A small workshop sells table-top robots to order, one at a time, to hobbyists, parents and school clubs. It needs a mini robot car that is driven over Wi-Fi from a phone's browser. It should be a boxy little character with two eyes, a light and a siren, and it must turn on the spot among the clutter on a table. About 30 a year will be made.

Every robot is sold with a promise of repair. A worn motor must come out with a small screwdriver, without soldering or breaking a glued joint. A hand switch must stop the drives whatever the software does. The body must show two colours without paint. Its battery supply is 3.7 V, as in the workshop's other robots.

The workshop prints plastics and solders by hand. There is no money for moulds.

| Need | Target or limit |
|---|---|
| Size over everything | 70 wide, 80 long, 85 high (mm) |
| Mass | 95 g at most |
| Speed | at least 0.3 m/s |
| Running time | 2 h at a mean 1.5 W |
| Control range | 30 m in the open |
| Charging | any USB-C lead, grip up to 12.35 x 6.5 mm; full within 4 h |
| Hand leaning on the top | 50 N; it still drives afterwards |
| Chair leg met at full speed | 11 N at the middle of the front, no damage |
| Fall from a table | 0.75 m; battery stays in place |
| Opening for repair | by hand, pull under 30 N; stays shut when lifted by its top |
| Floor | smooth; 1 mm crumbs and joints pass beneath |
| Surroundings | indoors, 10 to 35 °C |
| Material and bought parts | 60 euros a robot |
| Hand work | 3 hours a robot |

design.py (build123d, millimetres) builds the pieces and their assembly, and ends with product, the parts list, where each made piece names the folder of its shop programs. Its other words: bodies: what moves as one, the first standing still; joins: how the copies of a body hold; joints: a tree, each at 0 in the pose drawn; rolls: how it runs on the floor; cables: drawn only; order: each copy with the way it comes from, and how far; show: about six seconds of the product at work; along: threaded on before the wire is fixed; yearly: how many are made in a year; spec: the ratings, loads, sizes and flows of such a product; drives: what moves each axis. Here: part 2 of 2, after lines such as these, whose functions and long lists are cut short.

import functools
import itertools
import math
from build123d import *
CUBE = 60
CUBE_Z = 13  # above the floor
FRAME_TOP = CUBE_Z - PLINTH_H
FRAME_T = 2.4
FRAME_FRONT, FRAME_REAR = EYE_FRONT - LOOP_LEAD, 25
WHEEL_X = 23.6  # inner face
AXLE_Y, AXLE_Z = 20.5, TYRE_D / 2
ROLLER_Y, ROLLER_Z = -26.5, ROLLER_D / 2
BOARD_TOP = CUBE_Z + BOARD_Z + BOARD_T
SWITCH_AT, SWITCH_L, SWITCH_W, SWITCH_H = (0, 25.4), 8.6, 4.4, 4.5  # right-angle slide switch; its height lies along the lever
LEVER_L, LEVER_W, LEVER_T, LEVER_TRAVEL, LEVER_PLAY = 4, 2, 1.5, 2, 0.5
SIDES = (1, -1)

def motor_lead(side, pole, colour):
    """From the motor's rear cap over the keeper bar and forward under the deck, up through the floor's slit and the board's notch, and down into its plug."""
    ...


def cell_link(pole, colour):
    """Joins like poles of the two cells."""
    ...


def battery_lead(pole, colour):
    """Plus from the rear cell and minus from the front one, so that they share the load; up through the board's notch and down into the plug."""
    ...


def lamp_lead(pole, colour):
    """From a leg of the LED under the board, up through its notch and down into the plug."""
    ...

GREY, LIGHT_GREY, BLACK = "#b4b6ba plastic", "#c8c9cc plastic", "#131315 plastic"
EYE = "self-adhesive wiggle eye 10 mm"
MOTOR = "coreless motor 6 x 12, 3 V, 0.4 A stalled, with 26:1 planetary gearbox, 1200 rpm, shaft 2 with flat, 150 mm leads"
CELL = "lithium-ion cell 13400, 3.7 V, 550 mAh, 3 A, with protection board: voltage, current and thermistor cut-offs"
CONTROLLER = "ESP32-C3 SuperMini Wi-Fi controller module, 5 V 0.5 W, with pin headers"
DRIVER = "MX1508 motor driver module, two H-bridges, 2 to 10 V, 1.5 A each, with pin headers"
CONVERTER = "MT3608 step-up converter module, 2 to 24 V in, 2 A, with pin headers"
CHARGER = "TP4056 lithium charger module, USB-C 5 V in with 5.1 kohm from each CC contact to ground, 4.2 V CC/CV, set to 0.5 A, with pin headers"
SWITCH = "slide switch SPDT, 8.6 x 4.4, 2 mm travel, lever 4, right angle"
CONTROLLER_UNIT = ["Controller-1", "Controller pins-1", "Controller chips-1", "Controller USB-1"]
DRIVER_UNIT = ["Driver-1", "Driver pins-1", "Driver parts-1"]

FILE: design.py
CONVERTER_UNIT = ["Converter-1", "Converter pins-1", "Converter parts-1", "Converter trimmer-1"]
CHARGER_UNIT = ["Charger-1", "Charger pins-1", "Charger parts-1", "Charger USB-1"]
ABOVE, BELOW, FRONT = [0, 0, 1], [0, 0, -1], [0, -1, 0]

product = {
    "name": "Wi-Fi mini robot",
    "yearly": 30,
    "pieces": {
        "Underframe": {"folder": "underframe", "material": "PA12", "finish": LIGHT_GREY},
        "Base": {"folder": "base", "material": "PLA", "finish": GREY},
        "Band": {"folder": "band", "material": "PLA", "finish": BLACK},
        "Cap": {"folder": "cap", "material": "PLA", "finish": GREY},
        "Cell clip": {"folder": "cell_clip", "material": "PLA", "finish": GREY},
        "Rear wheel": {"folder": "rear_wheel", "material": "PA12", "finish": GREY},
        "Roller": {"folder": "roller", "material": "PETG", "finish": LIGHT_GREY},
        "Carrier board": {"folder": "carrier_board", "material": "FR4", "finish": "green"},
        "Tyre": {"bought": "silicone rubber tube 10 x 0.5, 50 Shore A, cut 6 long", "material": "silicone", "finish": "black rubber", "grams": 0.12},
        "Eye back": {"bought": EYE, "material": "PVC", "finish": "white plastic", "grams": 0.06},
        "Eye dome": {"bought": EYE, "material": "PET", "finish": "clear", "grams": 0.03},
        "Pupil": {"bought": EYE, "material": "PVC", "finish": "black plastic", "grams": 0.01},
        "Motor can": {"bought": MOTOR, "material": "steel, nickel plated", "finish": "nickel", "grams": 1.3},
        "Gear head": {"bought": MOTOR, "material": "glass-filled nylon", "finish": "black plastic", "grams": 0.2},
        "Motor shaft": {"bought": MOTOR, "material": "stainless steel", "finish": "steel", "grams": 0.19},
        "Roller pin": {"bought": "ISO2338 2x12"},
        "Chassis screw": {"bought": "TAPPING 2.2x8", "finish": "blackened steel"},
        "Board screw": {"bought": "TAPPING 2.2x8"},
        "Foam tape": {"bought": "double-sided foam tape 1 x 9 x 20", "material": "foam", "finish": "white foam", "grams": 0.03},
        "Cell": {"bought": CELL, "material": "foil pouch, lithium-ion", "finish": "silver foil", "grams": 10},
        "Cell guard": {"bought": CELL, "material": "circuit board under polyimide tape", "finish": "yellow tape", "grams": 0.4},
        "Controller socket": {"bought": "pin socket 1x8, 2.54 mm pitch, 8.5 mm high", "material": "PBT and phosphor bronze", "finish": "black plastic", "grams": 0.34},
        "Controller": {"bought": CONTROLLER, "material": "FR4", "finish": "#1c2f6b plastic", "grams": 0.9},
        "Controller pins": {"bought": CONTROLLER, "material": "brass in nylon bars", "finish": "black plastic", "grams": 0.9},
        "Controller chips": {"bought": CONTROLLER, "material": "epoxy", "finish": "black plastic", "grams": 0.2},
        "Controller USB": {"bought": CONTROLLER, "material": "stainless steel", "finish": "steel", "grams": 0.4},
        "Driver": {"bought": DRIVER, "material": "FR4", "finish": "#c0281e plastic", "grams": 1.2},
        "Driver pins": {"bought": DRIVER, "material": "brass in nylon bars", "finish": "black plastic", "grams": 0.4},
        "Driver parts": {"bought": DRIVER, "material": "epoxy", "finish": "black plastic", "grams": 0.6},
        "Converter": {"bought": CONVERTER, "material": "FR4", "finish": "#1f4fa8 plastic", "grams": 1.5},
        "Converter pins": {"bought": CONVERTER, "material": "brass in nylon bars", "finish": "black plastic", "grams": 0.2},
        "Converter parts": {"bought": CONVERTER, "material": "ferrite and epoxy", "finish": "dark grey plastic", "grams": 1.1},
        "Converter trimmer": {"bought": CONVERTER, "material": "PBT", "finish": "#2f7fe0 plastic", "grams": 0.8},
        "Charger": {"bought": CHARGER, "material": "FR4", "finish": "#1f4fa8 plastic", "grams": 1},
        "Charger pins": {"bought": CHARGER, "material": "brass in nylon bars", "finish": "black plastic", "grams": 0.2},
        "Charger parts": {"bought": CHARGER, "material": "epoxy", "finish": "black plastic", "grams": 0.1},
        "Charger USB": {"bought": CHARGER, "material": "stainless steel", "finish": "steel", "grams": 0.4},
        "Switch body": {"bought": SWITCH, "material": "zinc steel", "finish": "zinc steel", "grams": 0.37},
        "Switch lever": {"bought": SWITCH, "material": "pom", "finish": "black plastic", "grams": 0.04},
        "Sounder": {"bought": "piezo sounder PS1240, 12.2 x 6.5, 3 V, 4 kHz, 70 dB", "material": "PBT, brass and ceramic", "finish": "black plastic", "grams": 0.7},
        "Capacitor": {"bought": "electrolytic capacitor 1000 uF 10 V, 8 x 12", "material": "aluminium", "finish": "#20242c plastic", "grams": 1},
        "Battery socket": {"bought": "JST PH header B2B-PH-K, 2 A", "material": "PA66 and tinned brass", "finish": "white plastic", "grams": 0.12},
        "Battery plug": {"bought": "JST PH plug PHR-2, 2 A", "material": "PA66 and tinned bronze", "finish": "white plastic", "grams": 0.12},
        "Lead socket": {"bought": "Molex PicoBlade header 53047-0210, 1 A", "material": "PA66 and tinned brass", "finish": "#e8e0c8 plastic", "grams": 0.05},
        "Lead plug": {"bought": "Molex PicoBlade plug 51021-0200, 1 A", "material": "PA66 and tinned bronze", "finish": "white plastic", "grams": 0.05},
        "LED": {"bought": "LED 3", "finish": "red plastic"},
    },
    "bodies": {
        "chassis": ["Underframe-1"],
        "left wheel": ["Motor shaft-1", "Rear wheel-1", "Tyre-1"],
        "right wheel": ["Motor shaft-2", "Rear wheel-2", "Tyre-2"],
        "front roller": ["Roller-1"],
        "power switch": ["Switch lever-1"],
    },
    "joins": [
        ["Roller pin-1", "Underframe-1", "glue"],
        ["Band-1", "Base-1", "glue"],
        ["Cap-1", "Band-1", "snap"],
        ["LED-1", "Band-1", "glue"],
        # Plugs and pins are pushed in and pulled out by hand, and are held by contact springs and friction locks
        ["Battery plug-1", "Battery socket-1", "press"],
        *[[f"Lead plug-{n}", f"Lead socket-{n}", "press"] for n in (1, 2, 3)],
        *[["Controller pins-1", f"Controller socket-{n}", "press"] for n in (1, 2)],
        *[[part, "Carrier board-1", "solder"] for part in (
            "Controller socket-1", "Controller socket-2", "Driver pins-1", "Converter pins-1", "Charger pins-1", "Switch body-1",
            "Sounder-1", "Capacitor-1", "Battery socket-1", "Lead socket-1", "Lead socket-2", "Lead socket-3",
        )],
        *[[part, unit[0], "solder"] for unit in (CONTROLLER_UNIT, DRIVER_UNIT, CONVERTER_UNIT, CHARGER_UNIT) for part in unit[1:]],
        *[join for n in (1, 2) for join in (
            [f"Motor can-{n}", "Underframe-1", "clamp"],
            [f"Rear wheel-{n}", f"Motor shaft-{n}", "glue"],
            [f"Tyre-{n}", f"Rear wheel-{n}", "press"],  # stretched by 15 %
            [f"Foam tape-{n}", "Base-1", "glue"],
            [f"Cell-{n}", f"Foam tape-{n}", "glue"],
            [f"Cell guard-{n}", f"Cell-{n}", "glue"],  # welded to the cell's tabs and taped down by its maker
            [f"Eye back-{n}", "Band-1", "glue"],
        )],
    ],
    "joints": [
        {"name": "left wheel", "type": "hinge", "on": "chassis", "moves": "left wheel", "at": [WHEEL_X, AXLE_Y, AXLE_Z], "axis": [1, 0, 0]},
        {"name": "right wheel", "type": "hinge", "on": "chassis", "moves": "right wheel", "at": [-WHEEL_X, AXLE_Y, AXLE_Z], "axis": [1, 0, 0]},
        {"name": "front roller", "type": "hinge", "on": "chassis", "moves": "front roller", "at": [0, ROLLER_Y, ROLLER_Z], "axis": [1, 0, 0]},
        {"name": "power switch", "type": "slide", "on": "chassis", "moves": "power switch", "at": [*SWITCH_AT, BOARD_TOP + SWITCH_W / 2], "axis": [-1, 0, 0], "range": [0, LEVER_TRAVEL]},
    ],
    # The robot steers by the difference between its wheels. Skidding the roller round takes 0.54 mN m a wheel, more than the bare
    # motor gives stalled, so each motor has a 26:1 head: 2 mN m at 0.2 A, 4.5 mN m stalled at 0.4 A
    # Pulsed at 50 % the wheels turn at 640 rpm, 0.42 m/s; a ramp of 0.3 s keeps the roller on the floor.
    # The wheels run on the heads' own bushes, as in other robots of this size. Each clamp bears on its can with about 20 N, and holds 30 mN m.
    "drives": [
        {"joint": "left wheel", "by": ["Gear head-1", "Motor shaft-1"], "rated": 0.002, "peak": 0.0045, "speed": 3840},
        {"joint": "right wheel", "by": ["Gear head-2", "Motor shaft-2"], "rated": 0.002, "peak": 0.0045, "speed": 3840},
    ],
    "rolls": {"along": FRONT, "wheels": [["left wheel", "Tyre-1"], ["right wheel", "Tyre-2"], ["front roller", "Roller-1"]]},
    # Rails
    #   PACK   3.7 V, 1.5 A peak: both cells in parallel, by the battery plug J1, which is pulled only for repair, and the resetting
    #          fuse F1 (1.5 A, on the carrier board); charger A2 fills it from USB-C at 0.5 A to 4.2 V, in under 3 h, with the switch off
    #   VBAT   3.7 V, 1.5 A peak: from PACK through transistor Q1 (4 A, on the carrier board), which starts it softly, at about 1 A.
    #          Slide switch SW1 in the back wall works Q1's gate with 0.4 mA; it is the switch and the stop, and cuts the drives
    #          whatever the controller does. VBAT feeds the driver on header J5 and the converter on J6
    #   BOOST  5.7 V, 0.25 A: the converter; feeds diode D1 (UF4007, on the carrier board)
    #   +5V    5 V, 0.25 A: D1, buffered by capacitor C1; feeds controller A1, whose own regulator gives 3.3 V
    # Loads
    #   left motor   3 V, 0.4 A stalled: driver channel B (1.5 A) from GPIO 3 and 4, resetting fuse F2, plug J2 (1 A), red and blue leads
    #   right motor  3 V, 0.4 A stalled: driver channel A (1.5 A) from GPIO 0 and 1, resetting fuse F3, plug J3 (1 A), white and black leads
    #          F2 and F3 (0.55 ohm) hold 0.25 A, which covers the motors' rated current, and open from 0.5 A at the latest, as on a pinched
    #          lead. The pulses run at 20 kHz and 50 % at most, with the winding shorted between them; that limit guards a jammed motor.
    #          The motors stop 0.5 s after the last command
    #   LED          20 mA: GPIO 10 through resistor R1 (68 ohm, on the carrier board), plug J4, yellow and black leads
    #   siren        3 mA: GPIO 20 to sounder BZ1 and resistor R2 (100 ohm), both on the carrier board
    "cables": [
        battery_lead(1, "red"), battery_lead(-1, "black"),
        cell_link(1, "red"), cell_link(-1, "black"),
        motor_lead(1, 1, "red"), motor_lead(1, -1, "blue"),
        motor_lead(-1, 1, "white"), motor_lead(-1, -1, "black"),
        lamp_lead(1, "black"), lamp_lead(-1, "yellow"),
    ],
    "order": [
        {"put": ["Underframe-1"]},
        {"put": ["Roller-1"], "from": BELOW, "travel": 20},
        {"put": ["Roller pin-1"], "from": [1, 0, 0], "travel": 32},
        *[step for n, side in zip((1, 2), SIDES) for step in (
            {"group": f"wheel {n}", "steps": [{"put": [f"Rear wheel-{n}"]}, {"put": [f"Tyre-{n}"], "from": [side, 0, 0], "travel": 10}]},
            {"group": f"drive {n}", "steps": [{"put": [f"Motor can-{n}", f"Gear head-{n}", f"Motor shaft-{n}"]}, {"put": [f"@wheel {n}"], "from": [side, 0, 0], "travel": 10}]},
            {"put": [f"@drive {n}"], "from": [side, 0, 0], "travel": 20},
            {"put": [f"Chassis screw-{n}"], "from": BELOW, "travel": 12},
        )],
        {"put": ["Base-1"], "from": ABOVE, "travel": 15},
        {"put": ["Chassis screw-3", "Chassis screw-4"], "from": BELOW, "travel": 20},
        {"put": ["Foam tape-1", "Foam tape-2"], "from": ABOVE, "travel": 25},
        {"put": ["Cell-1", "Cell guard-1"], "from": ABOVE, "travel": 25},
        {"put": ["Cell-2", "Cell guard-2"], "from": ABOVE, "travel": 25},
        {"put": ["Cell clip-1"], "from": ABOVE, "travel": 15},
        {"put": ["Chassis screw-5"], "from": ABOVE, "travel": 15},
        {"group": "band", "steps": [{"put": ["Band-1"]}, {"put": ["LED-1"], "path": [[0, -10, 0], [0, 0, 30]]}]},
        {"put": ["@band"], "from": ABOVE, "travel": 15},
        {"group": "electronics", "steps": [
            {"put": ["Carrier board-1"]},
            {"put": ["Battery socket-1", "Lead socket-1", "Lead socket-2", "Lead socket-3", "Switch body-1", "Switch lever-1"], "from": ABOVE, "travel": 10},
            {"put": ["Capacitor-1", "Sounder-1"], "from": BELOW, "travel": 10},
            {"put": CHARGER_UNIT, "from": BELOW, "travel": 10},
            {"put": DRIVER_UNIT, "from": ABOVE, "travel": 15},
            {"put": CONVERTER_UNIT, "from": ABOVE, "travel": 15},  # set to 5.7 V on the bench before it is soldered in, since its trimmer reaches past the capacitor's rating
            {"put": ["Controller socket-1", "Controller socket-2"], "from": ABOVE, "travel": 15},
            {"put": CONTROLLER_UNIT, "from": ABOVE, "travel": 15},
        ]},
        {"put": ["@electronics"], "from": ABOVE, "travel": 25},
        {"put": ["Board screw-1", "Board screw-2"], "from": ABOVE, "travel": 25},
        # The plugs are crimped on their leads beforehand, and come up with them through the board's notches
        {"put": ["Lead plug-1", "Lead plug-2", "Lead plug-3"], "from": ABOVE, "travel": 20},
        {"put": ["Battery plug-1"], "from": ABOVE, "travel": 20},
        {"put": ["Cap-1"], "from": ABOVE, "travel": 20},
        *[{"put": [f"Eye back-{n}", f"Eye dome-{n}", f"Pupil-{n}"], "from": FRONT, "travel": 10} for n in (1, 2)],
    ],
    "show": [
        {"move": {"roll": 150}, "seconds": 2},
        {"light": True, "seconds": 0.5},
        {"move": {"roll": -60}, "seconds": 2.5},
        {"move": {"roll": 0}, "seconds": 1},
        {"light": False, "seconds": 0.2},
        {"move": {"power switch": LEVER_TRAVEL}, "seconds": 0.3},
    ],
    "spec": {
        "size": [60, 71, 73], "grams": 83, "volts": 3.7, "watts": 1.5, "run_hours": 2,
        # A hand that leans on it, and a chair's leg met at full speed with the middle of the loop
        "loads": [
            {"on": "Cap-1", "newtons": 50, "way": BELOW, "at": [0, 0, CUBE_Z + CUBE]},
            {"on": "Underframe-1", "newtons": 11, "way": [0, 1, 0], "at": [0, FRAME_FRONT, FRAME_TOP - FRAME_T / 2]},
        ],
    },
}
